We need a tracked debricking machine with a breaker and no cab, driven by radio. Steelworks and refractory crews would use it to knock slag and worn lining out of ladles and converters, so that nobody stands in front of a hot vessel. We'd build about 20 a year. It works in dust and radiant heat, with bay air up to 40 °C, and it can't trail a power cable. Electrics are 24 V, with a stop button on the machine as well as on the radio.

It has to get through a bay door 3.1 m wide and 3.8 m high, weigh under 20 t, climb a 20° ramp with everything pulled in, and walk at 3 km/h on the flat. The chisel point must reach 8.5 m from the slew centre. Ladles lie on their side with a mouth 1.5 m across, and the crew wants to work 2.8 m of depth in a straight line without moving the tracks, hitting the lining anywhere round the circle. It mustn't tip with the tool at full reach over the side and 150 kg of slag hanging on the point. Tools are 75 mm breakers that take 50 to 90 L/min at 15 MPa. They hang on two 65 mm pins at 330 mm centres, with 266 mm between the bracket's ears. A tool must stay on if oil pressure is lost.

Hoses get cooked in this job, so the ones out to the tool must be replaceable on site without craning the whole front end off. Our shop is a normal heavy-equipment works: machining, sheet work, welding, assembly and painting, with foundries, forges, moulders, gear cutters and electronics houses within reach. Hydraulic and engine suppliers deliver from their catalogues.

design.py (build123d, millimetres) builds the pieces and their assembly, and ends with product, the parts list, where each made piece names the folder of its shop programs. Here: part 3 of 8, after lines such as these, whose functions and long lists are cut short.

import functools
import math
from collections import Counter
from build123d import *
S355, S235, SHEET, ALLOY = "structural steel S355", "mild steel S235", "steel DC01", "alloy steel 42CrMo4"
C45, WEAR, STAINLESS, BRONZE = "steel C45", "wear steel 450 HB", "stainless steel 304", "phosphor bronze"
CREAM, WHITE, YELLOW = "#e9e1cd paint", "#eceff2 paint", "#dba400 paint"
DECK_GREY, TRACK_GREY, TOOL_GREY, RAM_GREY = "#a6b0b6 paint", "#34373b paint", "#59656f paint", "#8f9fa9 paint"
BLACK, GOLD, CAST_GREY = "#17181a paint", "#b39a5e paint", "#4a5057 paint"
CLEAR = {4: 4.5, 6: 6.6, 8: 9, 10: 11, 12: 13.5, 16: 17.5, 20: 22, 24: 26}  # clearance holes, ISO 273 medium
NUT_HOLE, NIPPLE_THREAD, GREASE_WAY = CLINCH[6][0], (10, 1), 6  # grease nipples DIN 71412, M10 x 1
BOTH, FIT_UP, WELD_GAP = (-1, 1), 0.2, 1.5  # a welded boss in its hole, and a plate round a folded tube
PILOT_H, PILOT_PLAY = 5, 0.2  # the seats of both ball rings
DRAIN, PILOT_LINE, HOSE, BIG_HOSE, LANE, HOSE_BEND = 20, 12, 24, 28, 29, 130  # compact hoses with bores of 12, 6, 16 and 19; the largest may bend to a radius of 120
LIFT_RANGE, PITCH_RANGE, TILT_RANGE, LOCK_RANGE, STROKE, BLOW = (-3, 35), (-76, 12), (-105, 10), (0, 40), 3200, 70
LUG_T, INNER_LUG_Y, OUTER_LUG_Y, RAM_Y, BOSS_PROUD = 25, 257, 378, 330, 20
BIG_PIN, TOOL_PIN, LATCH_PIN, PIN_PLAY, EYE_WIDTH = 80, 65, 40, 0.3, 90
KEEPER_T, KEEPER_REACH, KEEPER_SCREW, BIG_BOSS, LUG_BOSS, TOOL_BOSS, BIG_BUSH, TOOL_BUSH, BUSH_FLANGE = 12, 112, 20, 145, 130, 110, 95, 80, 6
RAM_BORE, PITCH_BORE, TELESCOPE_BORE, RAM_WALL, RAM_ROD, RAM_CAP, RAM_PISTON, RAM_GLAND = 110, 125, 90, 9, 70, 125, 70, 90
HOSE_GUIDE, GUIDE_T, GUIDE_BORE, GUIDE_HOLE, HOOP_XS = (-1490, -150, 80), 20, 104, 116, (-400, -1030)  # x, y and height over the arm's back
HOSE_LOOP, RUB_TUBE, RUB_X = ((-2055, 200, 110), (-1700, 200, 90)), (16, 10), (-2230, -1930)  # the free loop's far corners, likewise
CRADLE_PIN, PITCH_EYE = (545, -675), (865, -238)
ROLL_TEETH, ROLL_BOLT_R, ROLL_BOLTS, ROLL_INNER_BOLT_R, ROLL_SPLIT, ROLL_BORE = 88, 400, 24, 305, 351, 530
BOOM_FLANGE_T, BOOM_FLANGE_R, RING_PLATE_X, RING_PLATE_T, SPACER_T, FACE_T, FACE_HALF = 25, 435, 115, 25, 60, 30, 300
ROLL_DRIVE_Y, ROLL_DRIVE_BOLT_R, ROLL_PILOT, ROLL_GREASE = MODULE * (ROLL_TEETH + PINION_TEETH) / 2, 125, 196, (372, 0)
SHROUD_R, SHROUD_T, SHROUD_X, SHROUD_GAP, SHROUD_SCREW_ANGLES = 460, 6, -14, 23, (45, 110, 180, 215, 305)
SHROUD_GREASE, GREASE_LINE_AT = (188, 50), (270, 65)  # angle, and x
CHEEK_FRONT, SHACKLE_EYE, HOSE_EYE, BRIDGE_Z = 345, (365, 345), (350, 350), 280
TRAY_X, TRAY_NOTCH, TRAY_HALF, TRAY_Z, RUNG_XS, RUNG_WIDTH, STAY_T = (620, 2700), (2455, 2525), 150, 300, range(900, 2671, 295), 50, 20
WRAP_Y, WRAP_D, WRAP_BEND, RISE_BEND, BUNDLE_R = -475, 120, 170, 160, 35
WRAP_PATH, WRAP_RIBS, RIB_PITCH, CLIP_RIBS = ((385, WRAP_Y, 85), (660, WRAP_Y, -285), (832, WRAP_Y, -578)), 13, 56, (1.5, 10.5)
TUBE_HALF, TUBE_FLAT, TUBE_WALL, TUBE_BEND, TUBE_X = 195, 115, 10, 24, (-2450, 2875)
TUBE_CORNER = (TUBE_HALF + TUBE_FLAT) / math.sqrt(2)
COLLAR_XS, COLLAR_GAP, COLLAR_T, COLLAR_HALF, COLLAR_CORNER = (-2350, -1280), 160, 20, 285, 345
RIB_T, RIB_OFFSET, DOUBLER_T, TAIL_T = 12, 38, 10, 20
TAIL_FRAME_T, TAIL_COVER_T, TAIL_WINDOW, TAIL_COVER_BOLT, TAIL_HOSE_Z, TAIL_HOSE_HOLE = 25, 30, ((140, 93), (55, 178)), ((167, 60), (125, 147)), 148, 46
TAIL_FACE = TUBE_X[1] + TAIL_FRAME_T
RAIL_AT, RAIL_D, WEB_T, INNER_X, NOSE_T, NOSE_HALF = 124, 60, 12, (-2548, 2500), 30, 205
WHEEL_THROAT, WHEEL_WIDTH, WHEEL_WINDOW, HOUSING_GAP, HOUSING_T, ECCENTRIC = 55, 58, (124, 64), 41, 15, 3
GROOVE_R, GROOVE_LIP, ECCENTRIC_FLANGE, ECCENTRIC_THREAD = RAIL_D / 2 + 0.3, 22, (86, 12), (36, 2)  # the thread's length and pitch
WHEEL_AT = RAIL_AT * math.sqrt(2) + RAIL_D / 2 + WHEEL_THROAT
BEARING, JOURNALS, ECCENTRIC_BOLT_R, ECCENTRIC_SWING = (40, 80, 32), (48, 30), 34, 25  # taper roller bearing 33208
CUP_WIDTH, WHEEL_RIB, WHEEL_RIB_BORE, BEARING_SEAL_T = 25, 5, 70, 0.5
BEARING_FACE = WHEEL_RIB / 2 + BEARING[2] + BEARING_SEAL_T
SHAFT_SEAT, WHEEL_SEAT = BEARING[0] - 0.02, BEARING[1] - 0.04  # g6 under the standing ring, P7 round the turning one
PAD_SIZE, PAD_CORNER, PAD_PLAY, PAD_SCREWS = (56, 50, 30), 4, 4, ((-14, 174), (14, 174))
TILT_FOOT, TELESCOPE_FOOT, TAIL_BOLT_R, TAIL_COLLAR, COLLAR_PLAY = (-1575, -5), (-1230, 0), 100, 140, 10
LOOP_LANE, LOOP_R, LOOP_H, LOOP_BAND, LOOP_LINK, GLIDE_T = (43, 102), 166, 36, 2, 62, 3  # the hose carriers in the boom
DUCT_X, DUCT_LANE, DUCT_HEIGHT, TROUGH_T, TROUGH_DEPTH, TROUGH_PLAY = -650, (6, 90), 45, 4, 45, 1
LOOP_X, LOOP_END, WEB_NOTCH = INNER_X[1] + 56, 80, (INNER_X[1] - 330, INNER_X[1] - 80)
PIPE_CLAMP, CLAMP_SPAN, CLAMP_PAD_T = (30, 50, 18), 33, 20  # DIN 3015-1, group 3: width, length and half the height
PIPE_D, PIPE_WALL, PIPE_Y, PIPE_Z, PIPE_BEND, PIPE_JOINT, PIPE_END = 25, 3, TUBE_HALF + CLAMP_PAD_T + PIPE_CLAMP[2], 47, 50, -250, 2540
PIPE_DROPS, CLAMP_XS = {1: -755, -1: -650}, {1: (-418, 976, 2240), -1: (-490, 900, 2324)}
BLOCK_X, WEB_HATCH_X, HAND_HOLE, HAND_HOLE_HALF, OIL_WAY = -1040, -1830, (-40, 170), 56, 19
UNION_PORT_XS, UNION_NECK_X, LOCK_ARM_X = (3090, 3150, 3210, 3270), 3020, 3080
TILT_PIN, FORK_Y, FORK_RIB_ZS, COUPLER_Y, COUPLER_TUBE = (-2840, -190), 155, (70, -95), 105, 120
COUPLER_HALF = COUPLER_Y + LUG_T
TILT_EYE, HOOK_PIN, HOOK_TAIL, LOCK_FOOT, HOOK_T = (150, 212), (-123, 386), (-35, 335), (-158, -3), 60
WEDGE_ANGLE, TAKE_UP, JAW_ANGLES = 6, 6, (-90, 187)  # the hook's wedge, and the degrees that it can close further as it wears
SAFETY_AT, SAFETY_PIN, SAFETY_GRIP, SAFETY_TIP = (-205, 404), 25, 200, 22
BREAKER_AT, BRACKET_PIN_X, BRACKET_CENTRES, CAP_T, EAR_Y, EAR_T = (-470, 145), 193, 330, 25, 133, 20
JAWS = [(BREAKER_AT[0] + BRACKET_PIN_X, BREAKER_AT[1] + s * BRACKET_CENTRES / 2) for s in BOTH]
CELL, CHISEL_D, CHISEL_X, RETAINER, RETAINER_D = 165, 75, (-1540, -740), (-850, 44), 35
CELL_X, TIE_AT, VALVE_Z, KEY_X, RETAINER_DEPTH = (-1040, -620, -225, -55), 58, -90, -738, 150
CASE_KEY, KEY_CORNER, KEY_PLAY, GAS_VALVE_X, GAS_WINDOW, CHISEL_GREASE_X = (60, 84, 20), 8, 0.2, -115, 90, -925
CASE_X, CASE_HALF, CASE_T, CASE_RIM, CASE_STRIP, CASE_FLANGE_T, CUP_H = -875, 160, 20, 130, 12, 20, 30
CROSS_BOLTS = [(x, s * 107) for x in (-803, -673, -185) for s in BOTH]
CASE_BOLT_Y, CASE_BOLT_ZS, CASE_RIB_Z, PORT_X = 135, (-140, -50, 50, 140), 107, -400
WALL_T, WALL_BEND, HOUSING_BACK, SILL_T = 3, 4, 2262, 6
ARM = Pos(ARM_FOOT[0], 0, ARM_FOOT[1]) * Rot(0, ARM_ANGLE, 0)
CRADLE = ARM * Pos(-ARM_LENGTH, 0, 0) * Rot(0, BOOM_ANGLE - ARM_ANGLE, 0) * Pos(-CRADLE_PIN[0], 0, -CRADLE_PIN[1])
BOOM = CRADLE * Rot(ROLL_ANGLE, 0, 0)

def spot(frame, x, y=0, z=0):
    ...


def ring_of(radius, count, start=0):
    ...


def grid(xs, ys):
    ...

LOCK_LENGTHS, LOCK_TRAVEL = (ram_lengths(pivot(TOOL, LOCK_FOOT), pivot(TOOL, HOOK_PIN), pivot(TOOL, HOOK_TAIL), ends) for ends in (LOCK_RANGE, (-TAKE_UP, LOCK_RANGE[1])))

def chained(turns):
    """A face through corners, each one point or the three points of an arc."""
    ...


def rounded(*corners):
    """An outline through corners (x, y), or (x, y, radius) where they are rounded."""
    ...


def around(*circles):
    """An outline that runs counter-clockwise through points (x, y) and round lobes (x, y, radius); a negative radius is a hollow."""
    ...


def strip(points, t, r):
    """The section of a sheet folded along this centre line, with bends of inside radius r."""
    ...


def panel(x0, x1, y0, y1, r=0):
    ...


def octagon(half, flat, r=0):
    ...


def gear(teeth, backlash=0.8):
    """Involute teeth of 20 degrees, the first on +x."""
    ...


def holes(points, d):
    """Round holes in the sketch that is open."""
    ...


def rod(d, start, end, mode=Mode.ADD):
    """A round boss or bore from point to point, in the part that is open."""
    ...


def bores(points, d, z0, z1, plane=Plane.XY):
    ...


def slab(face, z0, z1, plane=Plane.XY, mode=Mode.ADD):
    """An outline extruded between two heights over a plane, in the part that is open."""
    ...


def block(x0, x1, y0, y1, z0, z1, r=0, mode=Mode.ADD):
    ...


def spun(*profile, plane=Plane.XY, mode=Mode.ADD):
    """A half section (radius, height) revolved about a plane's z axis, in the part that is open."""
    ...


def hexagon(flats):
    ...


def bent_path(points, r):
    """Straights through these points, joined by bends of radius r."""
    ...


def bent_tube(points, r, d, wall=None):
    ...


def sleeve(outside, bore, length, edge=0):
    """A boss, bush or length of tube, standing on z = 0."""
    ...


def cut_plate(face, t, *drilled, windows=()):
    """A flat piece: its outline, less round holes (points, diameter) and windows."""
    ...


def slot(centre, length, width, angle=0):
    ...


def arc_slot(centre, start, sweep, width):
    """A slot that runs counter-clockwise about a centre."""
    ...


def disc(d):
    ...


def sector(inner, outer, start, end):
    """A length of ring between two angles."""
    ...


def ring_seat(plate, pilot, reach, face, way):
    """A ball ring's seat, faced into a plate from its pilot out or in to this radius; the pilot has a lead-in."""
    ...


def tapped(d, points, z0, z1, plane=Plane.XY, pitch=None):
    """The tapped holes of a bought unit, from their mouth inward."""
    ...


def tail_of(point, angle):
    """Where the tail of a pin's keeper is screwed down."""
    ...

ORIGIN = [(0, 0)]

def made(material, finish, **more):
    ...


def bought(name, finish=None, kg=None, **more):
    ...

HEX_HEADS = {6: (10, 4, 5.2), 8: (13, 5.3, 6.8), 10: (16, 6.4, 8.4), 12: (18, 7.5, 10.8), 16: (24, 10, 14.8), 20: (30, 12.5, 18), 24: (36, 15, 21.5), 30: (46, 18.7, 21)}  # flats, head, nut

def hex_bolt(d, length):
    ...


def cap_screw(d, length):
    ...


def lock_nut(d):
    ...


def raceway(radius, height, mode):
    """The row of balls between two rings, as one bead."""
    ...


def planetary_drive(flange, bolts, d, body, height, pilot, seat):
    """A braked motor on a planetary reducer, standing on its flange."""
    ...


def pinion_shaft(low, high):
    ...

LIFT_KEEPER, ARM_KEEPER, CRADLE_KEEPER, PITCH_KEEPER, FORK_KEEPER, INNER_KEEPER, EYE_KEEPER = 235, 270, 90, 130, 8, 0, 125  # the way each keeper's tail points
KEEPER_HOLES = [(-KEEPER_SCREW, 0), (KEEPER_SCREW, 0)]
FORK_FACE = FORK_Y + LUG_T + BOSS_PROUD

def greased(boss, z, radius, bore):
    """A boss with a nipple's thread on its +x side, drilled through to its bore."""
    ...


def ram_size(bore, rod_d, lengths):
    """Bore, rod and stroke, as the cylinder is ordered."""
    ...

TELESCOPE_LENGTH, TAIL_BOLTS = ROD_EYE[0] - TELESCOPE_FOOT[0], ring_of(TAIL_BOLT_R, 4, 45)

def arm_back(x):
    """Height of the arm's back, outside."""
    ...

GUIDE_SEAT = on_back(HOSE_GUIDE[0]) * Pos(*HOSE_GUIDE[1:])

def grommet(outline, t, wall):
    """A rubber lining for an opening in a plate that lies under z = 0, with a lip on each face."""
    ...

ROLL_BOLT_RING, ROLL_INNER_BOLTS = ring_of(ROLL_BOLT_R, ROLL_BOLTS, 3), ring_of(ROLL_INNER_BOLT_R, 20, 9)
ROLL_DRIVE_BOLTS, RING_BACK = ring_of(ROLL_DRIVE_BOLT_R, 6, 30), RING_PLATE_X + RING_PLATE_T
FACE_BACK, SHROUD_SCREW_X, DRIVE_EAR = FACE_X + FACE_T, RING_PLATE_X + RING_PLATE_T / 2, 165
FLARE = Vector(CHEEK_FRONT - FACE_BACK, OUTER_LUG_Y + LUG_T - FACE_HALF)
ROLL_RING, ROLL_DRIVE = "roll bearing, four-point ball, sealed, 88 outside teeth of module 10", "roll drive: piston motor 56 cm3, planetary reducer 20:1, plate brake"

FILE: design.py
@made(S355, CREAM)
def make_cheek_flare():
    """Closes the gap between the face plate and an outer cheek."""
    return cut_plate(panel(0, FLARE.length - 12 * FLARE.Y / FLARE.X, CRADLE_PIN[1], 200), 12)


@made(S355, CREAM)
def make_cradle_tie():
    return cut_plate(panel(FACE_BACK, 720, -INNER_LUG_Y, INNER_LUG_Y), 15, windows=[slot((470, 0), 300, 200, 90)])


@made(S355, CREAM)
def make_tray_bridge():
    half = [(FACE_BACK, INNER_LUG_Y), (470, INNER_LUG_Y, 30), (840, TRAY_HALF + 25, 20)]
    return cut_plate(rounded(*half, *[(x, -y, *r) for x, y, *r in half[::-1]]), TRAY_Z - BRIDGE_Z)


@made(S355, CREAM)
def make_tray_rail():
    top, notch = TRAY_Z + 75, panel(*TRAY_NOTCH, TRAY_Z + 50, TRAY_Z + 100, 8)
    return cut_plate(rounded((TRAY_X[0], TRAY_Z), (TRAY_X[1], TRAY_Z, 10), (TRAY_X[1], top, 10), (TRAY_X[0], top, 10)), 8, windows=[notch])


@made(S355, CREAM)
def make_tray_gusset():
    return cut_plate(rounded((TRAY_X[0] + 15, TRAY_Z), (900, TRAY_Z), (1260, TRAY_Z + 45), (1260, TRAY_Z + 65), (TRAY_X[0] + 15, TRAY_Z + 65)), 8)


@made(S355, CREAM)
def make_tray_rung():
    return cut_plate(panel(-RUNG_WIDTH / 2, RUNG_WIDTH / 2, -TRAY_HALF, TRAY_HALF), 8)


@made(S355, BLACK)
def make_union_stay():
    """Keeps the tail union's housing from turning with the boom."""
    x, z, root = LOCK_ARM_X, TRAY_Z + 8, RUNG_XS[-2] - RUNG_WIDTH / 2
    outline = rounded((root, z), (x - 30, z, 40), (x - 30, 95, 10), (x + 30, 95, 10), (x + 30, z + 70, 60), (TRAY_X[1], z + 70), (root, z + 25))
    return cut_plate(outline, STAY_T, ([(x, 125)], CLEAR[16]))


@made(S235, CREAM)
def make_ring_shroud():
    r, screws = SHROUD_R - SHROUD_T, [(CLEAR[8], angle, SHROUD_SCREW_X) for angle in SHROUD_SCREW_ANGLES]
    with BuildPart() as part:
        with BuildSketch(Plane.XZ):
            add(panel(r, SHROUD_R, 0, RING_BACK - SHROUD_X))
        revolve(axis=Axis.Z, revolution_arc=360 - 2 * SHROUD_GAP)
        for d, angle, x in [*screws, (NIPPLE_THREAD[0], *SHROUD_GREASE), (NIPPLE_THREAD[0], *GREASE_LINE_AT)]:
            rod(d, *[Vector(k, 0, x - SHROUD_X).rotate(Axis.Z, angle - SHROUD_GAP) for k in (r - 5, SHROUD_R + 5)], Mode.SUBTRACT)
    return part.part


def pinion_hood_line(off):
    half = [(430, DRIVE_EAR + off), (ROLL_DRIVE_Y + 72 + off / 2, DRIVE_EAR + off), (ROLL_DRIVE_Y + DRIVE_EAR + off, 72 + off / 2)]
    return [*half, *[(y, -z) for y, z in half[::-1]]]


@made(S235, CREAM)
def make_pinion_hood():
    with BuildPart() as part:
        with BuildSketch():
            add(strip(pinion_hood_line(4), SHROUD_T, 30))
        extrude(amount=RING_BACK - SHROUD_X)
    return part.part


@made(S235, CREAM)
def make_shroud_lip():
    with BuildPart() as part:
        with BuildSketch():
            Circle(SHROUD_R)
            add(rounded((0, DRIVE_EAR + 10), *pinion_hood_line(10)[1:-1], (0, -DRIVE_EAR - 10)))
            holes(ORIGIN, 2 * BOOM_FLANGE_R + 8)
        extrude(amount=SHROUD_T)
    return part.part


# The hoses' sleeve runs down the cradle's side in two clips, in under the pitch rod, and over the arm's back in a free loop to the guide.
# From the lower clip to the guide it is 1510 long, and these two stand 760 to 1170 apart over the pitch range.
LOOP_CORNERS = [*[spot(ARM, x, y, arm_back(x) + height) for x, y, height in HOSE_LOOP], *[spot(GUIDE_SEAT, 0, 0, z) for z in (HOSE_LOOP[1][0] - HOSE_GUIDE[0], 2 * GUIDE_T)]]
SLEEVE_LINE = bent_path([*WRAP_PATH, *[spot(CRADLE.inverse(), *corner) for corner in LOOP_CORNERS]], WRAP_BEND)
WRAP_END = WRAP_RIBS * RIB_PITCH / SLEEVE_LINE.length
WRAP_LINE = SLEEVE_LINE.trim(0, WRAP_END)
CLIP_AT = [rib / WRAP_RIBS for rib in CLIP_RIBS]


@made(S235, BLACK)
def make_wrap_clip():
    foot = -WRAP_Y - OUTER_LUG_Y - LUG_T
    return cut_plate(around((-55, -foot), (55, -foot), (0, 0, WRAP_D / 2 + 8)), 6, (ORIGIN, WRAP_D - 1))


@bought("ribbed rubber hose sleeve 120", "black rubber", material="rubber", grams=2000)
def make_hose_wrap():
    """The length that lies in the clips; its free ends are drawn with the hoses."""
    with BuildPart() as part:
        with BuildSketch(Plane(WRAP_LINE @ 0, z_dir=WRAP_LINE % 0)):
            Circle(WRAP_D / 2)
            Circle(GUIDE_BORE / 2, mode=Mode.SUBTRACT)
        sweep(path=WRAP_LINE)
        for k in range(1, WRAP_RIBS):
            spun(*[(WRAP_D / 2 + r, z) for r, z in ((3, -15), (3, 15), (-5, 2), (-5, -2))], plane=Plane(WRAP_LINE @ (k / WRAP_RIBS), z_dir=WRAP_LINE % (k / WRAP_RIBS)), mode=Mode.SUBTRACT)
    return part.part


ROLL_RING_H = RING_PLATE_X - BOOM_FLANGE_T


@bought(ROLL_RING, "blackened steel", 126, threads=tapped(20, ROLL_BOLT_RING, 0, 45))
def make_roll_gear_ring():
    level = ROLL_RING_H / 2 - 20
    with BuildPart() as part:
        slab(gear(ROLL_TEETH), 0, ROLL_RING_H - 10)
        bores(ORIGIN, 2 * ROLL_SPLIT + 2, 0, ROLL_RING_H)
        raceway(ROLL_SPLIT, ROLL_RING_H / 2, Mode.SUBTRACT)
        bores(ROLL_BOLT_RING, 20, 0, 45)
        bores([ROLL_GREASE], GREASE_WAY, 0, level + GREASE_WAY)
        bores([(0, level)], GREASE_WAY - 1, ROLL_GREASE[0], ROLL_SPLIT, Plane.YZ)
    return part.part


@bought(ROLL_RING, "blackened steel", 95)
def make_roll_inner_ring():
    with BuildPart() as part:
        spun((ROLL_BORE / 2, 10), (ROLL_SPLIT - 1, 10), (ROLL_SPLIT - 1, ROLL_RING_H), (ROLL_BORE / 2, ROLL_RING_H))
        raceway(ROLL_SPLIT, ROLL_RING_H / 2, Mode.ADD)
        bores(ROLL_INNER_BOLTS, CLEAR[20], 10, ROLL_RING_H)
        bores(ROLL_INNER_BOLTS, 33, 10, 32)
    return part.part


@bought(ROLL_DRIVE, CAST_GREY, 85)
def make_roll_drive():
    return planetary_drive(300, ROLL_DRIVE_BOLTS, 16, 215, 420, ROLL_PILOT, 28)


@bought(ROLL_DRIVE, "steel", 18)
def make_roll_pinion():
    return pinion_shaft(BOOM_FLANGE_T + 4 - RING_BACK, BOOM_FLANGE_T + 82 - RING_BACK)


@bought("ISO4762 M20x80 10.9", "blackened steel")
def make_roll_ring_screw():
    return cap_screw(20, 80)


@bought("ISO4762 M20x60 10.9", "blackened steel")
def make_flange_screw():
    return cap_screw(20, 60)


@bought("ISO4762 M16x50")
def make_roll_drive_screw():
    return cap_screw(16, 50)


@bought("ISO4017 M8x20")
def make_shroud_bolt():
    return hex_bolt(8, 20)


# ================================================================ outer boom

COLLAR_REACH = COLLAR_GAP / 2 + COLLAR_T
CLAMP_SCREWS, CLAMP_COUNTERBORE, PIPE_LOW, PIPE_SPREAD = [(0, s * CLAMP_SPAN / 2) for s in BOTH], 6, 252, 36
BULKHEAD_SCREWS, BLOCK_SCREWS = grid(HAND_HOLE, (-78, 78)), grid((50, 130), (-81, 81))
ANCHOR_X = LOOP_X - STROKE / 2 - LOOP_END  # a hose carrier's fixed end lies half the stroke ahead of its loop
ANCHOR_HATCH_X = ANCHOR_X - HAND_HOLE[1] - 20
ANCHOR_SCREWS, SHOE_SCREWS = [(ANCHOR_X + x, -68) for x in (15, 65)], [(INNER_X[1] - x, -68) for x in (55, 20)]
CLAMPS = [(x, level * PIPE_Z) for level in BOTH for x in CLAMP_XS[level]]
ECCENTRIC_BOLTS, HOUSING_FACE = ring_of(ECCENTRIC_BOLT_R, 4, 45), HOUSING_GAP + HOUSING_T
PORT_LAND, BULKHEAD_PORT, NOSE_PORT = 22, (32, -34), (45, -28)  # the metal round an inner port's axis, and that axis across and under the cover
NOSE_BLOCK, NOSE_WINDOW, SPOOL_AT, SPOOL_D, LOCK_PORT, DIVERTER_TURN = (75, 115), (-26, 130), (4, 45), 32, (-17, 52), 90  # the block's half width and height first
PORT_THREAD, PORT_PITCH, STUD_SEAT = 26.4, 1.814, 14  # G3/4
TAIL_COVER_BOLTS, TAIL_HOSES = [(a * y, b * z) for y, z in TAIL_COVER_BOLT for a, b in grid(BOTH, BOTH)], [(0, s * TAIL_HOSE_Z) for s in BOTH]
PIPE_SIDES = [BOOM, BOOM * Rot(180, 0, 0)]


def hand_hole(x):
    return panel(x + HAND_HOLE[0], x + HAND_HOLE[1], -HAND_HOLE_HALF, HAND_HOLE_HALF, 25)


@made(S235, CREAM)
def make_hand_cover():
    return cut_plate(panel(HAND_HOLE[0] - 13, HAND_HOLE[1] + 13, -90, 90, 10), HATCH_T, (BULKHEAD_SCREWS, CLEAR[8]))


@bought("ISO4017 M8x12")
def make_hand_cover_bolt():
    return hex_bolt(8, 12)


@made(S355, CREAM)
def make_boom_shell():
    """The near half of the octagon; the far half is the same piece turned over. The rollers reach through its corner walls only."""
    half, flat = TUBE_HALF - TUBE_WALL / 2, TUBE_FLAT - TUBE_WALL / 2 * math.tan(math.pi / 8)
    length, width = WHEEL_WINDOW
    with BuildPart() as part:
        with BuildSketch(Plane.YZ.offset(TUBE_X[0])):
            add(strip([(0, half), (-flat, half), (-half, flat), (-half, -flat), (-flat, -half), (0, -half)], TUBE_WALL, TUBE_BEND))
        extrude(amount=TUBE_X[1] - TUBE_X[0])
        for x, s in grid(COLLAR_XS, BOTH):
            corner = Plane(origin=(x, 0, 0), x_dir=(1, 0, 0), z_dir=(0, -1, s))
            slab(panel(-length / 2, length / 2, -width / 2, width / 2, 20), TUBE_CORNER - 2 * TUBE_WALL, TUBE_CORNER + 1, corner, Mode.SUBTRACT)
        for at in (BLOCK_X, ANCHOR_HATCH_X):  # a bulkhead block goes in with its hoses on, and a hand leads them on and sets the carrier's end
            slab(hand_hole(at), -TUBE_HALF, TUBE_HALF, mode=Mode.SUBTRACT)
            bores([(at + x, y) for x, y in BULKHEAD_SCREWS if y < 0], 8, -TUBE_HALF, TUBE_HALF)
        bores(ANCHOR_SCREWS, CLEAR[6], -TUBE_HALF, 0)
    return part.part


@made(SHEET, CREAM)
def make_hose_duct():
    """Leads two hoses along the boom's wall, from a bulkhead block to their carrier. A made-up end passes beside the other hose."""
    t, wall = 2, TUBE_HALF - TUBE_WALL
    (a, b), top = (DUCT_LANE[0] - t / 2, DUCT_LANE[1] + t / 2), wall - DUCT_HEIGHT - t / 2
    with BuildPart() as part:
        with BuildSketch(Plane.YZ.offset(DUCT_X)):
            add(strip([(-a, -wall), (-a, -top), (-b, -top), (-b, -wall)], t, WALL_BEND))
        extrude(amount=ANCHOR_HATCH_X + HAND_HOLE[0] - DUCT_X - 20)
    return part.part


@made(S235, CREAM)
def make_carrier_guide():
    """With the boom's corner it makes a trough for the moving run of a hose carrier."""
    return cut_plate(panel(DUCT_X, LOOP_X + LOOP_R, -TROUGH_DEPTH, 0), TROUGH_T)


@made(S235, CREAM)
def make_anchor_guide():
    """The same for the fixed run."""
    return cut_plate(panel(ANCHOR_X, LOOP_X + LOOP_R, 0, TROUGH_DEPTH), TROUGH_T)


@made(S355, CREAM)
def make_clamp_pad():
    width, length, _ = PIPE_CLAMP
    return cut_plate(panel(-width / 2, width / 2, -length / 2 - 3, length / 2 + 3, 3), CLAMP_PAD_T, (CLAMP_SCREWS, 6))


def tube_opening():
    """Hangs on the tube's top flat, and is wide enough all round the rest for the folded tube as it comes; the weld fills the gap."""
    half, flat, top, r = TUBE_HALF + WELD_GAP, TUBE_FLAT + WELD_GAP * math.tan(math.pi / 8), TUBE_HALF + FIT_UP / 2, TUBE_BEND + TUBE_WALL
    side = [(flat, -half), (half, -flat), (half, flat), (half + flat - top, top)]
    return rounded(*[(s * x, y, r) for s in (1, -1) for x, y in side[::s]])


@made(S355, CREAM)
def make_boom_flange():
    """A key reaches each inner screw of the roll bearing through the hole on its far side, as the boom is rolled."""
    t, pipes = BOOM_FLANGE_T + PILOT_H, grid((-PIPE_Y, PIPE_Y), (-PIPE_Z, PIPE_Z))
    plate = cut_plate(disc(2 * BOOM_FLANGE_R), t, (ROLL_BOLT_RING, CLEAR[20]), (pipes, PIPE_D + 2), ([(ROLL_INNER_BOLT_R, 0)], 38), ([ROLL_GREASE], NIPPLE_THREAD[0]), windows=[tube_opening()])
    return ring_seat(plate, 2 * ROLL_SPLIT + 2 - PILOT_PLAY, BOOM_FLANGE_R + 1, t, -1)


@made(S355, CREAM)
def make_collar_plate():
    return cut_plate(octagon(COLLAR_HALF, COLLAR_CORNER * math.sqrt(2) - COLLAR_HALF, 15), COLLAR_T, windows=[tube_opening()])


def roller_housing(*drilled):
    return cut_plate(panel(-COLLAR_GAP / 2, COLLAR_GAP / 2, TUBE_CORNER - WHEEL_AT, COLLAR_CORNER - 5 - WHEEL_AT), HOUSING_T, *drilled)


@made(S355, CREAM)
def make_flange_side_housing():
    return roller_housing((ORIGIN, JOURNALS[0] + 0.3), (ECCENTRIC_BOLTS, 8))


@made(S355, CREAM)
def make_nut_side_housing():
    return roller_housing((ORIGIN, JOURNALS[1] + 0.3))


@made(S355, CREAM)
def make_front_rib():
    a, b = COLLAR_XS[0] + COLLAR_REACH, COLLAR_XS[1] - COLLAR_REACH
    return cut_plate(rounded((a, TUBE_CORNER), (b, TUBE_CORNER), (b, 288), (b - 100, 288, 60), (b - 180, 257, 60), (a + 220, 257, 60), (a + 140, 288, 60), (a, 288)), RIB_T)


@made(S355, CREAM)
def make_root_rib():
    a = COLLAR_XS[1] + COLLAR_REACH
    return cut_plate(rounded((a, TUBE_CORNER), (0, TUBE_CORNER), (0, 360), (-550, 258, 300), (-950, 258, 200), (a, 300)), RIB_T)


@made(S355, CREAM)
def make_boom_doubler():
    half = (COLLAR_XS[1] - COLLAR_XS[0]) / 2 - COLLAR_REACH
    return cut_plate(panel(-half, half, -92, 92), DOUBLER_T, ([(x, 0) for x in (-250, 0, 250)], 100))


@made(S355, CREAM)
def make_tail_frame():
    half = [*[(y, -z, 20) for y, z in TAIL_WINDOW[::-1]], *[(y, z, 20) for y, z in TAIL_WINDOW]]
    return cut_plate(octagon(TUBE_HALF, TUBE_FLAT, TUBE_BEND + TUBE_WALL), TAIL_FRAME_T, (TAIL_COVER_BOLTS, 16), windows=[rounded(*half, *[(-y, -z, r) for y, z, r in half])])


@made(S355, CREAM)
def make_boom_tail():
    """Bolted on: with it off, the hose carriers and the telescope cylinder come out backward while the inner boom stays in."""
    return cut_plate(octagon(TUBE_HALF, TUBE_FLAT, TUBE_BEND + TUBE_WALL), TAIL_COVER_T, (ORIGIN, 60), (TAIL_BOLTS + TAIL_COVER_BOLTS, CLEAR[16]), (TAIL_HOSES, TAIL_HOSE_HOLE))


@bought("ISO4017 M16x55 10.9")
def make_tail_bolt():
    return hex_bolt(16, 55)


@bought(f"slit rubber grommet {HOSE + 8} for a {TAIL_HOSE_HOLE} hole", "black rubber", material="rubber", grams=35)
def make_tail_grommet():
    return grommet(lambda grow: disc(TAIL_HOSE_HOLE + 2 * grow), TAIL_COVER_T, (TAIL_HOSE_HOLE - HOSE - 8) / 2)


@made(ALLOY, "steel")
def make_boom_roller():
    """The rib in its bore passes the roll's thrust to one bearing's cup or the other."""
    groove, lip, half = GROOVE_R, GROOVE_LIP, WHEEL_WIDTH / 2
    rim, seat = WHEEL_THROAT + groove - math.sqrt(groove ** 2 - lip ** 2), WHEEL_SEAT / 2
    with BuildPart() as part:
        with BuildSketch(Plane.XZ):
            with BuildLine():
                side = [(rim, lip), (rim, half - 1), (rim - 1, half), (seat + 1, half), (seat, half - 1), (seat, WHEEL_RIB / 2), (WHEEL_RIB_BORE / 2, WHEEL_RIB / 2)]
                Polyline(*side, *[(r, -z) for r, z in side[::-1]])
                ThreePointArc((rim, -lip), (WHEEL_THROAT, 0), (rim, lip))
            make_face()
        revolve(axis=Axis.Z)
    return part.part


WHEEL_BEARING, CUP_RACE = "taper roller bearing 33208, 40 x 80 x 32, C0 132 kN", (31, 37)


@bought(WHEEL_BEARING, "steel", 0.26)
def make_bearing_outer_ring():
    """The cup, from the roller's rib outward; a roller's two bearings stand back to back."""
    with BuildPart() as part:
        spun((CUP_RACE[0], 0), (BEARING[1] / 2, 0, 1.5), (BEARING[1] / 2, CUP_WIDTH), (CUP_RACE[1], CUP_WIDTH))
    return part.part


@bought(WHEEL_BEARING, "steel", 0.46)
def make_bearing_inner_ring():
    """The cone with its rollers and cage."""
    r, width, (small, large) = BEARING[0] / 2, BEARING[2], (race - 0.05 for race in CUP_RACE)
    with BuildPart() as part:
        spun((r, 0), (r + 5, 0), (r + 5, 1), (small + (large - small) / CUP_WIDTH, 1), (large, CUP_WIDTH), (r + 11, CUP_WIDTH + 3), (r + 11, width), (r, width))
    return part.part


@bought("cone spacer matched to its two bearings for 0.05 of end play, with grease groove", "steel", 0.03)
def make_cone_spacer():
    r, half = BEARING[0] / 2 + 0.1, WHEEL_RIB / 2
    with BuildPart() as part:
        spun((r, -half), (r + 5, -half), (r + 5, half), (r, half), (r, 1.5), (r + 1, 1.5), (r + 1, -1.5), (r, -1.5))
        bores(ORIGIN, 2.5, -BEARING[0], BEARING[0], Plane.XZ)
    return part.part


@bought("Nilos ring for the outer ring of a 33208", "zinc steel", 0.02)
def make_nilos_ring():
    """Clamped on the cone; its rim runs at the cup's face, and keeps grease in and dust out."""
    r, width, t = BEARING[0] / 2 + 0.1, BEARING[2], BEARING_SEAL_T
    line = [(r, width), (r + 13, width), (CUP_RACE[1] + 1, CUP_WIDTH + 0.1)]
    with BuildPart() as part:
        spun(*line, (line[2][0] + t, line[2][1]), (line[1][0] + t, width + t), (r, width + t))
    return part.part


SEAT_START, SEAT_END, SHAFT_END = HOUSING_FACE - BEARING_FACE, HOUSING_FACE + HOUSING_GAP - 1, 2 * HOUSING_FACE + 36
GREASE_END, GREASE_OUTLET = -HOUSING_FACE - 4, 3.5


@made(ALLOY, CREAM, threads=[{"male": True, "d": JOURNALS[1], "pitch": ECCENTRIC_THREAD[1], "from": [0, 0, -SHAFT_END], "to": [0, 0, ECCENTRIC_THREAD[0] - SHAFT_END]}])
def make_eccentric_shaft():
    """Turned in its slots, it sets its roller 1.3 mm in or out, and a quarter turn on gives more; four screws and a nut lock it. Both bearings are greased through it."""
    r, t, tail, way = ECCENTRIC_FLANGE[0] / 2, ECCENTRIC_FLANGE[1], JOURNALS[1] / 2, (NIPPLE_THREAD[0] - NIPPLE_THREAD[1]) / 2
    with BuildPart() as part:
        spun((0, t), (r - 1, t), (r, t - 1), (r, 0), (JOURNALS[0] / 2, 0), (JOURNALS[0] / 2, -SEAT_START), (0, -SEAT_START))
        rod(SHAFT_SEAT, (ECCENTRIC, 0, -SEAT_START), (ECCENTRIC, 0, -SEAT_END))
        spun((0, -SEAT_END), (tail, -SEAT_END), (tail, 2 - SHAFT_END), (tail - 2, -SHAFT_END), (0, -SHAFT_END))
        for start in ring_of(ECCENTRIC_BOLT_R, 4, 45 - ECCENTRIC_SWING):
            slab(arc_slot((0, 0), start, 2 * ECCENTRIC_SWING, CLEAR[8]), 0, t, mode=Mode.SUBTRACT)
        bores(ORIGIN, NIPPLE_THREAD[0], t, t - NIPPLE_THREAD[0])
        spun((0, t), (way, t), (way, GREASE_END), (0, GREASE_END - 0.6 * way), mode=Mode.SUBTRACT)
        bores([(0, -HOUSING_FACE)], GREASE_OUTLET, 0, r, Plane.YZ)
    return part.part


@made(C45, "steel")
def make_bearing_spacer():
    return sleeve(50, BEARING[0] + 0.5, HOUSING_GAP - BEARING_FACE)


@bought("ISO4762 M8x25", "blackened steel")
def make_eccentric_screw():
    return cap_screw(8, 25)


@bought("lock nut DIN 985, M30 x 2", "zinc steel", 0.21, threads=tapped(JOURNALS[1], ORIGIN, 0, HEX_HEADS[30][2], pitch=ECCENTRIC_THREAD[1]))
def make_eccentric_nut():
    return lock_nut(JOURNALS[1])


def nose_pipe_line(level):
    x, y = PIPE_DROPS[level], -level * PIPE_SPREAD
    return [(PIPE_JOINT, -PIPE_Y, level * PIPE_Z), (x, -PIPE_Y, level * PIPE_Z), (x, -272, -165), (x, -185, -PIPE_LOW), (x, y, -PIPE_LOW), (BLOCK_X + 35 + STUD_SEAT, y, -PIPE_LOW)]


@made(S235, CREAM)
def make_upper_pipe():
    return bent_tube(nose_pipe_line(1), PIPE_BEND, PIPE_D, PIPE_WALL)


@made(S235, CREAM)
def make_lower_pipe():
    return bent_tube(nose_pipe_line(-1), PIPE_BEND, PIPE_D, PIPE_WALL)


@made(S235, CREAM)
def make_long_pipe():
    return sleeve(PIPE_D, PIPE_D - 2 * PIPE_WALL, PIPE_END - PIPE_JOINT)


@bought("straight 24 degree cone coupling ISO 8434-1, 25 S", CREAM, 0.6)
def make_pipe_coupling():
    with BuildPart() as part:
        for z0, z1, flats in ((-36, -12, 46), (-12, -6, 33), (-6, 6, 41), (6, 12, 33), (12, 36, 46)):
            slab(hexagon(flats), z0, z1)
        bores(ORIGIN, PIPE_D, -36, 36)
    return part.part


@bought("straight stud coupling ISO 8434-1, 25 S x G3/4 with seal", CREAM, 0.4, threads=[{"male": True, "d": PORT_THREAD, "pitch": PORT_PITCH, "from": [0, 0, 0], "to": [0, 0, -16]}])
def make_stud_coupling():
    with BuildPart() as part:
        rod(PORT_THREAD, (0, 0, -16), (0, 0, 0))
        for z0, z1, flats in ((0, 12, 41), (12, 18, 33), (18, 42, 46)):
            slab(hexagon(flats), z0, z1)
        bores(ORIGIN, 16, -16, STUD_SEAT)
        bores(ORIGIN, PIPE_D, STUD_SEAT, 42)
    return part.part


@bought("pipe clamp half DIN 3015-1, group 3, 25", "#11806b plastic", material="PP", grams=15)
def make_clamp_half():
    """From its back to the pipe's middle."""
    width, length, height = PIPE_CLAMP
    with BuildPart() as part:
        block(-width / 2, width / 2, -length / 2, length / 2, 0, height, 3)
        rod(PIPE_D, (-width, 0, height), (width, 0, height), Mode.SUBTRACT)
        bores(CLAMP_SCREWS, CLEAR[6], 0, height)
        bores(CLAMP_SCREWS, 11, 0, CLAMP_COUNTERBORE)
    return part.part


@bought("ISO4762 M6x45")
def make_clamp_screw():
    return cap_screw(6, 45)


def port_block(cover, half, height, screws, port):
    """A block on the cover of a hand hole. Its hoses are screwed into its shank before it goes in."""
    y, z = port
    with BuildPart() as part:
        block(*cover, -92, 92, 0, 12, 8)
        block(-35, 35, -half, half, 12, height, 8)
        block(-25, 35, -y - PORT_LAND, y + PORT_LAND, z - PORT_LAND, 0, 4)
        bores(screws, CLEAR[8], 0, 12)
        bores(twin(port), PORT_THREAD, 35, 17, Plane.YZ)
        bores(twin(port), OIL_WAY - 1, 17, 0, Plane.YZ)
    return part.part


def twin(port):
    return [(s * port[0], port[1]) for s in BOTH]


STUD_PORTS = twin((PIPE_SPREAD, PIPE_LOW - TUBE_HALF))

@bought("bulkhead port block, two ways G3/4, on a cover plate", CREAM, 9.5, threads=tapped(PORT_THREAD, STUD_PORTS + twin(BULKHEAD_PORT), 35, 17, Plane.YZ, PORT_PITCH))
def make_bulkhead_block():
    outer = STUD_PORTS[0][1]
    with BuildPart() as part:
        add(port_block((HAND_HOLE[0] - 35, HAND_HOLE[1] + 35), 60, outer + PORT_LAND, BULKHEAD_SCREWS, BULKHEAD_PORT))
        bores(STUD_PORTS, PORT_THREAD, 35, 17, Plane.YZ)
        bores(STUD_PORTS, OIL_WAY - 1, 17, 0, Plane.YZ)
        bores([(0, y) for y, _ in STUD_PORTS], OIL_WAY, BULKHEAD_PORT[1] - 10, outer + 10)
    return part.part


DIVERTER = "6/2 rotary diverter valve with detents, ports G3/4 and G1/4, with 15 MPa relief and a check valve in the breaker's return, on a cover plate"
SPOOL_PLANE, SPOOL_STOP = Plane(origin=(SPOOL_AT[0], 0, SPOOL_AT[1]), x_dir=(1, 0, 0), z_dir=(0, 1, 0)), (19, 24, 30)  # the stop's radii and angle


@bought(DIVERTER, TOOL_GREY, 12, threads=tapped(PORT_THREAD, twin(NOSE_PORT), 35, 17, Plane.YZ, PORT_PITCH))
def make_nose_block():
    """Joins the two lines to the breaker or to the coupler's lock, never to both."""
    (half, height), (y, inner), (x, z), (lock_x, lock_y) = NOSE_BLOCK, NOSE_PORT, SPOOL_AT, LOCK_PORT
    with BuildPart() as part:
        add(port_block((NOSE_WINDOW[0] - 14, NOSE_WINDOW[1] + 14), half, height, BLOCK_SCREWS, NOSE_PORT))
        bores([(0, -80)], RAM_ROD + 14, -35, 35, Plane.YZ)  # clears the tilt cylinder's rod
        bores(ORIGIN, SPOOL_D, -half, half, SPOOL_PLANE)
        slab(sector(*SPOOL_STOP[:2], -SPOOL_STOP[2], 0), half, half + 4, SPOOL_PLANE)
        for s in BOTH:
            bores([(x, s * y)], OIL_WAY, inner - 10, height - PORT_LAND + 10)
            rod(OIL_WAY - 1, (x, s * y, height - PORT_LAND), (x, s * half, height - PORT_LAND), Mode.SUBTRACT)
            rod(8, (x, s * (lock_y - 2), z), (lock_x - 4, s * (lock_y - 2), z), Mode.SUBTRACT)
            bores([(lock_x, s * lock_y)], 5, inner - PORT_LAND, z)
    return part.part


@bought(DIVERTER, "zinc steel", 0.9)
def make_diverter_spool():
    """As drawn it feeds the breaker and shuts both of the lock's lines. A quarter turn with a spanner shuts both of the breaker's ports and feeds the lock."""
    half, (collar, stop, lug) = NOSE_BLOCK[0] + 0.1, SPOOL_STOP
    with BuildPart() as part:
        rod(SPOOL_D - 0.06, (0, 0, -half), (0, 0, half))
        for s in BOTH:
            rod(2 * collar - 1, (0, 0, s * half), (0, 0, s * (half + 4)))
            bores([(0, s * NOSE_PORT[0])], 17, -SPOOL_D, SPOOL_D, Plane.XZ)
            bores([(0, s * NOSE_PORT[0])], 10, 0, SPOOL_D, Plane.YZ)
        slab(sector(SPOOL_D / 2, stop, 0, 360 - lug - DIVERTER_TURN), half, half + 4)
        slab(hexagon(19), half + 4, half + 18)
    return part.part


@bought("ISO4017 M8x20")
def make_block_bolt():
    return hex_bolt(8, 20)


HOSE_CARRIER = f"steel hose carrier {LOOP_LANE[1] - LOOP_LANE[0]} x {LOOP_H} for running on its side, with screw-off stays and clip-on side glides, bend radius {LOOP_R}, for {STROKE} of travel"
ANCHOR_T, SHOE_SEAT = 5, 10


@bought(HOSE_CARRIER, "zinc steel", 4.5, threads=tapped(6, ANCHOR_SCREWS, TUBE_WALL - TUBE_HALF, TUBE_WALL + ANCHOR_T - TUBE_HALF))
def make_hose_carrier():
    """Its fixed run lies on the outer boom's bottom wall; it loops up behind the inner boom to the shoe on that boom's top. Made-up hoses are laid in with the stays off."""
    (a, b), wall = LOOP_LANE, TUBE_WALL - TUBE_HALF
    inner, outer = LOOP_R - LOOP_H / 2, LOOP_R + LOOP_H / 2
    links = [Pos(x, 0, 0) for x in range(LOOP_X - LOOP_LINK // 2, int(ANCHOR_X + LOOP_END), -LOOP_LINK)] + [Pos(LOOP_X, 0, 0) * Rot(0, -angle, 0) for angle in range(10, 180, 20)]
    with BuildPart() as part:
        for y in (a, b - LOOP_BAND):
            block(ANCHOR_X, LOOP_X, -y, -y - LOOP_BAND, -outer, -inner)
            slab(sector(inner, outer, -90, 90).moved(Pos(LOOP_X, 0)), y, y + LOOP_BAND, Plane.XZ)
        add([Solid.make_box(14, b - a - 2, LOOP_BAND, Plane((-7, 1 - b, -r))).moved(link) for link in links for r in (outer - 0.5, inner + LOOP_BAND + 0.5)])
        block(ANCHOR_X, ANCHOR_X + LOOP_END, -a, -b, wall, wall + ANCHOR_T)
        bores(ANCHOR_SCREWS, 6, wall, wall + ANCHOR_T)
    return part.part


@bought(HOSE_CARRIER, "white plastic", material="HDPE", grams=210)
def make_carrier_glide():
    """Covers the links on the side of the telescope's rod, and runs on the guides: no steel can reach the chrome."""
    inner, outer, y = LOOP_R - LOOP_H / 2, LOOP_R + LOOP_H / 2, LOOP_LANE[0]
    with BuildPart() as part:  # one pad to a link, drawn in one
        block(ANCHOR_X + LOOP_END, LOOP_X, -y, GLIDE_T - y, -outer, -inner)
        slab(sector(inner, outer, -90, 90).moved(Pos(LOOP_X, 0)), y - GLIDE_T, y, Plane.XZ)
    return part.part


@bought("end bracket with screw-off strain relief for a steel hose carrier", "zinc steel", 0.9)
def make_carrier_shoe():
    (a, b), start, end = LOOP_LANE, WEB_NOTCH[1] + 10, LOOP_X - 0.2
    low, high = LOOP_R - LOOP_H / 2, LOOP_R + LOOP_H / 2 - 1
    with BuildPart() as part:
        block(start, INNER_X[1] - 5, -a, 10 - b, WEB_FACE, low)
        block(start, end, -a, -b, low, high)
        block(start, end, -a - LOOP_BAND, LOOP_BAND - b, low + LOOP_BAND, high, mode=Mode.SUBTRACT)
        block(end - 40, end - 10, -a, -b, high - LOOP_BAND, high)
        bores(SHOE_SCREWS, CLEAR[8], WEB_FACE, low)
        bores(SHOE_SCREWS, 14, WEB_FACE + SHOE_SEAT, high)
    return part.part


@bought("ISO4762 M6x16")
def make_anchor_screw():
    return cap_screw(6, 16)


@bought("ISO4762 M8x20")
def make_shoe_screw():
    return cap_screw(8, 20)


TAIL_UNION, TAIL_X_BACK, STAY_Y = "tail rotary union, six ways, 35 MPa", TAIL_FACE + TAIL_COVER_T, 20


@bought(TAIL_UNION, "steel", 18)
def make_tail_union_spindle():
    """Its pilot centres it on the boom's tail and carries no oil: all six ways leave its neck by hoses."""
    with BuildPart() as part:
        grooves = [corner for z in range(135, 340, 36) for corner in ((40, z), (34, z), (34, z + 14), (40, z + 14))]
        spun((0, -10), (28.5, -10), (29.5, -9), (29.5, 0), (TAIL_BOLT_R + 20, 0), (TAIL_BOLT_R + 20, 22), (44, 22), (44, 110), (40, 110), *grooves, (40, 365), (0, 365))
        bores(TAIL_BOLTS, CLEAR[16], 0, 22)
    return part.part


STAY_PLANE = Plane(origin=(0, 0, 0), x_dir=(0, 1, 0), z_dir=(1, 0, 0))


@bought(TAIL_UNION, "#2a2c30 paint", 26, threads=tapped(16, [(125, LOCK_ARM_X - TAIL_X_BACK)], STAY_Y, STAY_Y - 30, STAY_PLANE))
def make_tail_union_housing():
    z = LOCK_ARM_X - TAIL_X_BACK
    with BuildPart() as part:
        spun((40.1, 110.5), (75, 110.5), (75, 385, 10), (0, 385), (0, 365.5), (40.1, 365.5))
        block(STAY_Y - 30, STAY_Y, 60, 150, z - 28, z + 28)
        bores([(125, z)], 16, STAY_Y, STAY_Y - 30, STAY_PLANE)
    return part.part


@bought(TAIL_UNION, "zinc steel", 0.5)
def make_union_elbow():
    with BuildPart() as part:
        add(bent_tube([(-75, 0, 0), (-130, 0, 0), (-130, 60, 0)], 35, 30))
        rod(38, (-130, 45, 0), (-130, 95, 0))
    return part.part


@bought("ISO4762 M16x70")
def make_tail_screw():
    return cap_screw(16, 70)


@bought("ISO4017 M16x45")
def make_stay_bolt():
    return hex_bolt(16, 45)


# ================================================================ inner boom

WEB_HALF, WEB_FACE, NOSE_BLOCK_X = RAIL_AT - RAIL_D / 2, RAIL_AT + WEB_T / 2, -2500
RAILS = grid((-RAIL_AT, RAIL_AT), (-RAIL_AT, RAIL_AT))
INNER_FEET, PAD_FOOT = [TILT_FOOT, TELESCOPE_FOOT], TUBE_CORNER - TUBE_WALL - PAD_PLAY - PAD_SIZE[1]


@made(WEAR, TOOL_GREY)
def make_boom_rail():
    """Hard as it is sold; the rollers' track on it stays bare."""
    return sleeve(RAIL_D, RAIL_D - 24, INNER_X[1] - INNER_X[0])


def inner_web(*drilled, windows=()):
    return cut_plate(panel(*INNER_X, -WEB_HALF, WEB_HALF), WEB_T, *drilled, windows=windows)


@made(S355, TOOL_GREY)
def make_side_web():
    """With the boom run out, its hand hole opens on the tilt cylinder's ports."""
    return inner_web((INNER_FEET, TOOL_BOSS + FIT_UP), ([tail_of(p, INNER_KEEPER) for p in INNER_FEET], 12), ([(WEB_HATCH_X + x, y) for x, y in BULKHEAD_SCREWS], 8), windows=[hand_hole(WEB_HATCH_X)])


def hose_web(side, *drilled, windows=()):
    """With the screws of a carrier's shoe on this side, and a notch where its hoses go in."""
    return inner_web(([(x, -side * y) for x, y in SHOE_SCREWS], 8), *drilled, windows=[*windows, panel(*WEB_NOTCH, side * 32, side * RAIL_AT, 20)])


@made(S355, TOOL_GREY)
def make_top_web():
    half = NOSE_PORT[0] + PORT_LAND + 1
    return hose_web(-1, ([(NOSE_BLOCK_X + x, y) for x, y in BLOCK_SCREWS], 8), windows=[panel(*[NOSE_BLOCK_X + x for x in NOSE_WINDOW], -half, half, 5)])


@made(S355, TOOL_GREY)
def make_bottom_web():
    return hose_web(1)


@made(S355, TOOL_GREY)
def make_inner_tail():
    """The pads touch before its bore reaches the telescope's barrel. Run out, the cylinder sags onto it, and is so propped at its middle; the relief limits its thrust."""
    screws = [tuple(Vector(*p).rotate(Axis.Z, 45 + 90 * k))[:2] for p in PAD_SCREWS for k in range(4)]
    with BuildPart() as part:
        with BuildSketch():
            Rectangle(2 * WEB_FACE, 2 * WEB_FACE)
            with Locations(*RAILS):
                Circle(RAIL_D / 2)
            holes(ORIGIN, TAIL_COLLAR + 2 * COLLAR_PLAY)
            holes(screws, 10)
        extrude(amount=TAIL_T)
    return part.part


@made(BRONZE, "bronze")
def make_tail_pad():
    """Leads the inner boom into the outer one until the rollers are in. In work they carry it, and the pad stands clear of the unmachined wall."""
    (width, depth, t), lead = PAD_SIZE, PAD_PLAY
    with BuildPart() as part:
        add(cut_plate(panel(-width / 2, width / 2, PAD_FOOT, PAD_FOOT + depth, PAD_CORNER), t, (PAD_SCREWS, CLEAR[10])))
        for z, way in ((0, 1), (t, -1)):
            slab(rounded((PAD_FOOT + depth - lead, z), (PAD_FOOT + depth, z), (PAD_FOOT + depth, z + way * lead)), -width, width, Plane.YZ, Mode.SUBTRACT)
    return part.part


@made(S355, TOOL_GREY)
def make_pad_stop():
    """Takes a pad's load off its screws."""
    return cut_plate(panel(-PAD_SIZE[0] / 2, PAD_SIZE[0] / 2, PAD_FOOT - 32, PAD_FOOT), TAIL_T)


@bought("ISO4762 M10x45")
def make_pad_screw():
    return cap_screw(10, 45)


@made(S355, TOOL_GREY)
def make_nose_flange():
    return cut_plate(octagon(NOSE_HALF, NOSE_HALF - 22, 10), NOSE_T, windows=[panel(-114, 114, -116, 116, 55)])


FORK_ROOT = INNER_X[0] - NOSE_T


@made(S355, TOOL_GREY)
def make_fork_plate():
    return cut_plate(around((FORK_ROOT, -185), (FORK_ROOT, 185), (-2722, 145, 45), (*TILT_PIN, 78)), LUG_T, ([TILT_PIN], TOOL_BOSS + FIT_UP))


@made(S355, TOOL_GREY)
def make_fork_rib():
    return cut_plate(rounded((0, 0), (0, 28), (-190, 28, 20), (-205, 0)), 20)


@made(S355, TOOL_GREY)
def make_fork_tie():
    return cut_plate(panel(FORK_ROOT - 90, FORK_ROOT, -FORK_Y, FORK_Y), 15)


@made(S355, TOOL_GREY)
def make_fork_boss():
    return sleeve(TOOL_BOSS, TOOL_PIN, FORK_FACE - COUPLER_HALF - BUSH_FLANGE - 1, 1)


# ================================================================ quick coupler

LOCK_RAM_NAME, TAIL_PIN, LOCK_PISTON = f"coupler lock cylinder {ram_size(55, 30, LOCK_TRAVEL)} with pilot-operated check valve", 26, (135, 170)
LATCH_SCREW, LINCH_AT = 33, 4.2
LOCK_CAP, LOCK_GLAND = (x - LOCK_TRAVEL[0] + end for x, end in zip(LOCK_PISTON, LOCK_TRAVEL[1:]))
LATCH_BOSS_LENGTH = COUPLER_Y - HOOK_T / 2 - 1


def jaw(centre, angle):
    """A slot for one of the bracket's pins, open toward this angle; the hook draws the pin onto its root."""
    width = TOOL_PIN + 0.4
    reach = Vector(100 + (width - TOOL_PIN + PIN_PLAY) / 2, 0).rotate(Axis.Z, angle)
    return slot((centre[0] + reach.X, centre[1] + reach.Y), 200 + width, width, angle)


def coupler_side(*drilled):
    outline = around((0, 0, 88), (*TILT_EYE, 71), (95, 400, -60), (-110, 356, 100), (-200, 406, 45), (-268, 352), (-305, 270), (-305, 100), (-292, -15, 70), (-184, -90))
    return cut_plate(outline, LUG_T, (ORIGIN, COUPLER_TUBE + FIT_UP), ([TILT_EYE], TOOL_BOSS + FIT_UP), ([HOOK_PIN, LOCK_FOOT], LATCH_PIN), *drilled, windows=map(jaw, JAWS, JAW_ANGLES))


@made(WEAR, TOOL_GREY)
def make_coupler_side():
    return coupler_side(([tail_of(TILT_EYE, EYE_KEEPER)], 12))


@made(WEAR, TOOL_GREY)
def make_far_coupler_side():
    return coupler_side(([(x, z - LATCH_SCREW) for x, z in (HOOK_PIN, LOCK_FOOT)], 8), ([SAFETY_AT], SAFETY_PIN + 1))


@made(S355, TOOL_GREY)
def make_coupler_tube():
    return greased(sleeve(COUPLER_TUBE, TOOL_BUSH, 2 * COUPLER_HALF, 1), COUPLER_HALF, COUPLER_TUBE / 2, TOOL_BUSH)


@made(S355, TOOL_GREY)
def make_coupler_tie():
    return cut_plate(panel(-COUPLER_Y, COUPLER_Y, 50, 200), 20)


@made(S355, TOOL_GREY)
def make_latch_boss():
    return sleeve(66, LATCH_PIN, LATCH_BOSS_LENGTH, 1)


@made(S355, TOOL_GREY)
def make_safety_boss():
    """The safety pin's balls lock behind the step in its bore."""
    r, step = (SAFETY_PIN + 0.5) / 2, SAFETY_GRIP - COUPLER_HALF - HOOK_T / 2 - 1
    with BuildPart() as part:
        spun((r + 1, 0), (23, 0), (24, 1), (24, LATCH_BOSS_LENGTH), (r + 3, LATCH_BOSS_LENGTH), (r + 3, step), (r, step), (r, 1))
    return part.part


@bought(f"ball lock pin {SAFETY_PIN} x {SAFETY_GRIP} with push button, stainless 1.4542", "steel", 0.95)
def make_safety_pin():
    """Lies behind the hook's back, so that it can't open even without oil."""
    r, tip = (SAFETY_PIN - 0.1) / 2, -SAFETY_GRIP - SAFETY_TIP
    with BuildPart() as part:  # its two balls are drawn pushed in
        spun((0, 44), (6, 44), (6, 38), (20, 38, 3), (20, 30), (11, 22), (11, 8), (18, 4), (18, 0), (r, 0), (r, tip + 2), (r - 2, tip), (0, tip))
    return part.part


@made(WEAR, TOOL_GREY)
def make_coupler_hook():
    """The outer flank of its slot is struck about a centre beside its pivot: it wedges the pin into the jaws, at an angle that locks itself."""
    pin, hub, r = Vector(*JAWS[1]), Vector(*HOOK_PIN), (TOOL_PIN - PIN_PLAY) / 2
    beside = hub + (pin - hub).rotate(Axis.Z, 90) * math.tan(math.radians(WEDGE_ANGLE))
    flank_about = lambda centre, out, lag: [centre + (pin - centre + (pin - centre).normalized() * out).rotate(Axis.Z, a) for a in (-TAKE_UP - lag, 0, LOCK_RANGE[1])]
    wedge, inner = flank_about(beside, r, WEDGE_ANGLE / 2), flank_about(hub, -r - 3, 0)
    root = [inner[0], (inner[0] + wedge[0]) / 2 + (wedge[0] - inner[0]).rotate(Axis.Z, -90) / 2, wedge[0]]
    outline = around((*HOOK_TAIL, 30), (*HOOK_PIN, 46), (*SAFETY_AT, -SAFETY_PIN / 2 - 3), (pin.X - 2, pin.Y + 14, 92), (pin.X, pin.Y, 84), (-170, 310))
    return cut_plate(outline, HOOK_T, ([HOOK_PIN], LATCH_PIN), ([HOOK_TAIL], TAIL_PIN + 0.5), windows=[chained([wedge, inner[::-1], root])])


@made(ALLOY, "zinc steel")
def make_latch_pin():
    r, length, rim = (LATCH_PIN - PIN_PLAY) / 2, 2 * COUPLER_HALF + 16, LATCH_SCREW + 9
    with BuildPart() as part:
        spun((0, 7), (rim - 1, 7), (rim, 6), (rim, 0), (r, 0), (r, 2 - length), (r - 2, -length), (0, -length))
        bores([(0, -2 * COUPLER_HALF - LINCH_AT)], 8.1, -r - 1, r + 1, Plane.YZ)
        bores([(-LATCH_SCREW, 0)], CLEAR[8], 0, 7)
    return part.part


@bought("linch pin 8 with spring clip ring", "blackened steel", 0.05)
def make_linch_pin():
    with BuildPart() as part:
        rod(8, (0, 0, -32), (0, 0, 20))
        block(-4, 9, -7, 7, 20, 34, 3)
        add(Solid.make_torus(30, 2.2, Plane((12, 0, -1), z_dir=(1, 0, 0.32))))
    return part.part


@bought("ISO4017 M8x20")
def make_latch_pin_bolt():
    return hex_bolt(8, 20)


@bought(LOCK_RAM_NAME, TOOL_GREY, 5)
def make_lock_barrel():
    with BuildPart() as part:
        spun((0, 45), (35, 45, 5), (35, 215), (15.05, 215), (15.05, LOCK_GLAND), (27.5, LOCK_GLAND), (27.5, LOCK_CAP), (0, LOCK_CAP), plane=Plane.YZ)
        slab(around((0, 0, 33), (48, -18), (48, 18)), -HOOK_T / 2, HOOK_T / 2, Plane.XZ)
        rod(LATCH_PIN, (0, -HOOK_T, 0), (0, HOOK_T, 0), Mode.SUBTRACT)
    return part.part


@bought(LOCK_RAM_NAME, "chrome", 2.5)
def make_lock_rod():
    back, front = (x - LOCK_LENGTHS[0] for x in LOCK_PISTON)
    with BuildPart() as part:
        spun((0, back), (27.45, back), (27.45, front), (15, front), (15, -60), (0, -60), plane=Plane.YZ)
        slab(around((0, 0, 26), (-62, 22), (-62, -22)), -48, 48, Plane.XZ)
        block(-44, 30, -HOOK_T / 2 - 0.5, HOOK_T / 2 + 0.5, -30, 30, mode=Mode.SUBTRACT)
        rod(TAIL_PIN, (0, -HOOK_T, 0), (0, HOOK_T, 0), Mode.SUBTRACT)
    return part.part


@bought("heavy spring pin 26 x 96", "blackened steel", 0.25)
def make_clevis_pin():
    return sleeve(TAIL_PIN, TAIL_PIN - 10, 96)


# ================================================================ breaker

CASE_BOLTS = grid((-CASE_BOLT_Y, CASE_BOLT_Y), CASE_BOLT_ZS)
BRACKET_PINS = [(BRACKET_PIN_X, s * BRACKET_CENTRES / 2) for s in BOTH]
BRACKET_FACE, CASE_FACE, PULLER_RECESS = EAR_Y + EAR_T + BOSS_PROUD, CELL / 2 + CASE_T, (36, 5)


@made(S355, TOOL_GREY)
def make_bracket_plate():
    return cut_plate(panel(-BRACKET_FACE, BRACKET_FACE, -188, 188, 12), CAP_T, (CASE_BOLTS, 20))


@made(S355, TOOL_GREY)
def make_bracket_ear():
    low, high = BRACKET_PINS
    return cut_plate(around((CAP_T, -185), (*low, 74), (315, 0, -82), (*high, 70), (CAP_T, 185)), EAR_T, (BRACKET_PINS, TOOL_BOSS + FIT_UP))


def bracket_rib(length):
    return cut_plate(rounded((0, 0), (length, 0), (length - 12, BOSS_PROUD, 10), (0, BOSS_PROUD)), 12)


@made(S355, TOOL_GREY)
def make_long_bracket_rib():
    return bracket_rib(190)


@made(S355, TOOL_GREY)
def make_short_bracket_rib():
    return bracket_rib(125)


@made(S355, TOOL_GREY)
def make_bracket_boss():
    return sleeve(TOOL_BOSS, TOOL_PIN, EAR_T + BOSS_PROUD, 1)


@made(ALLOY, GOLD)
def make_bracket_pin():
    r, length = (TOOL_PIN - PIN_PLAY) / 2, 2 * BRACKET_FACE
    with BuildPart() as part:
        spun((0, 14), (44, 14), (46, 12), (46, 0), (r, 0), (r, 2 - length), (r - 2, -length), (0, -length))
        bores(KEEPER_HOLES, 12, -length, 26 - length)
        bores(ORIGIN, PULLER_RECESS[0], 14, 14 - PULLER_RECESS[1])
        bores(ORIGIN, 16, 14, -18)  # for a puller
    return part.part


def key_outline(play=0):
    x, y = CASE_KEY[0] / 2 + play, CASE_KEY[1] / 2 + play
    return panel(KEY_X - x, KEY_X + x, -y, y, KEY_CORNER + play)


def case_side(inside=None):
    """The key's pocket is milled into the face at this height."""
    with BuildPart() as part:
        add(cut_plate(panel(CASE_X, -CASE_FLANGE_T, -CASE_HALF, CASE_HALF), CASE_T, (CROSS_BOLTS, CLEAR[24]), windows=[panel(-450, -322, -CASE_HALF - 30, -124, 15)]))
        if inside is not None:
            slab(key_outline(KEY_PLAY), inside - CASE_KEY[2] / 2, inside + CASE_KEY[2] / 2, mode=Mode.SUBTRACT)
    return part.part


@made(S355, YELLOW)
def make_case_side():
    return case_side(0)


@made(S355, YELLOW)
def make_far_case_side():
    return case_side(CASE_T)


def case_rim(windows=()):
    return cut_plate(panel(CASE_X, -CASE_FLANGE_T, 1, CASE_RIM), CASE_STRIP, windows=windows)


@made(S355, YELLOW)
def make_case_top():
    gas = panel(GAS_VALVE_X - GAS_WINDOW / 2, GAS_VALVE_X + GAS_WINDOW / 2, -30, GAS_WINDOW / 2, 15)
    return case_rim([panel(CASE_X - 30, RETAINER[0] + 28, -30, 68, 8), gas])  # to the retaining pins and the gas valve


@made(S355, YELLOW)
def make_case_bottom():
    return case_rim([panel(PORT_X - 62, PORT_X + 70, -30, 72, 15)])


@made(S355, YELLOW)
def make_case_front():
    half = CASE_HALF + CASE_STRIP + 5
    return cut_plate(rounded((1, -half), (CASE_RIM + 3, -half, 8), (CASE_RIM + 3, half, 8), (1, half)), CASE_STRIP, windows=[panel(-30, CELL / 2 + 0.3, -CELL / 2 - 0.3, CELL / 2 + 0.3)])
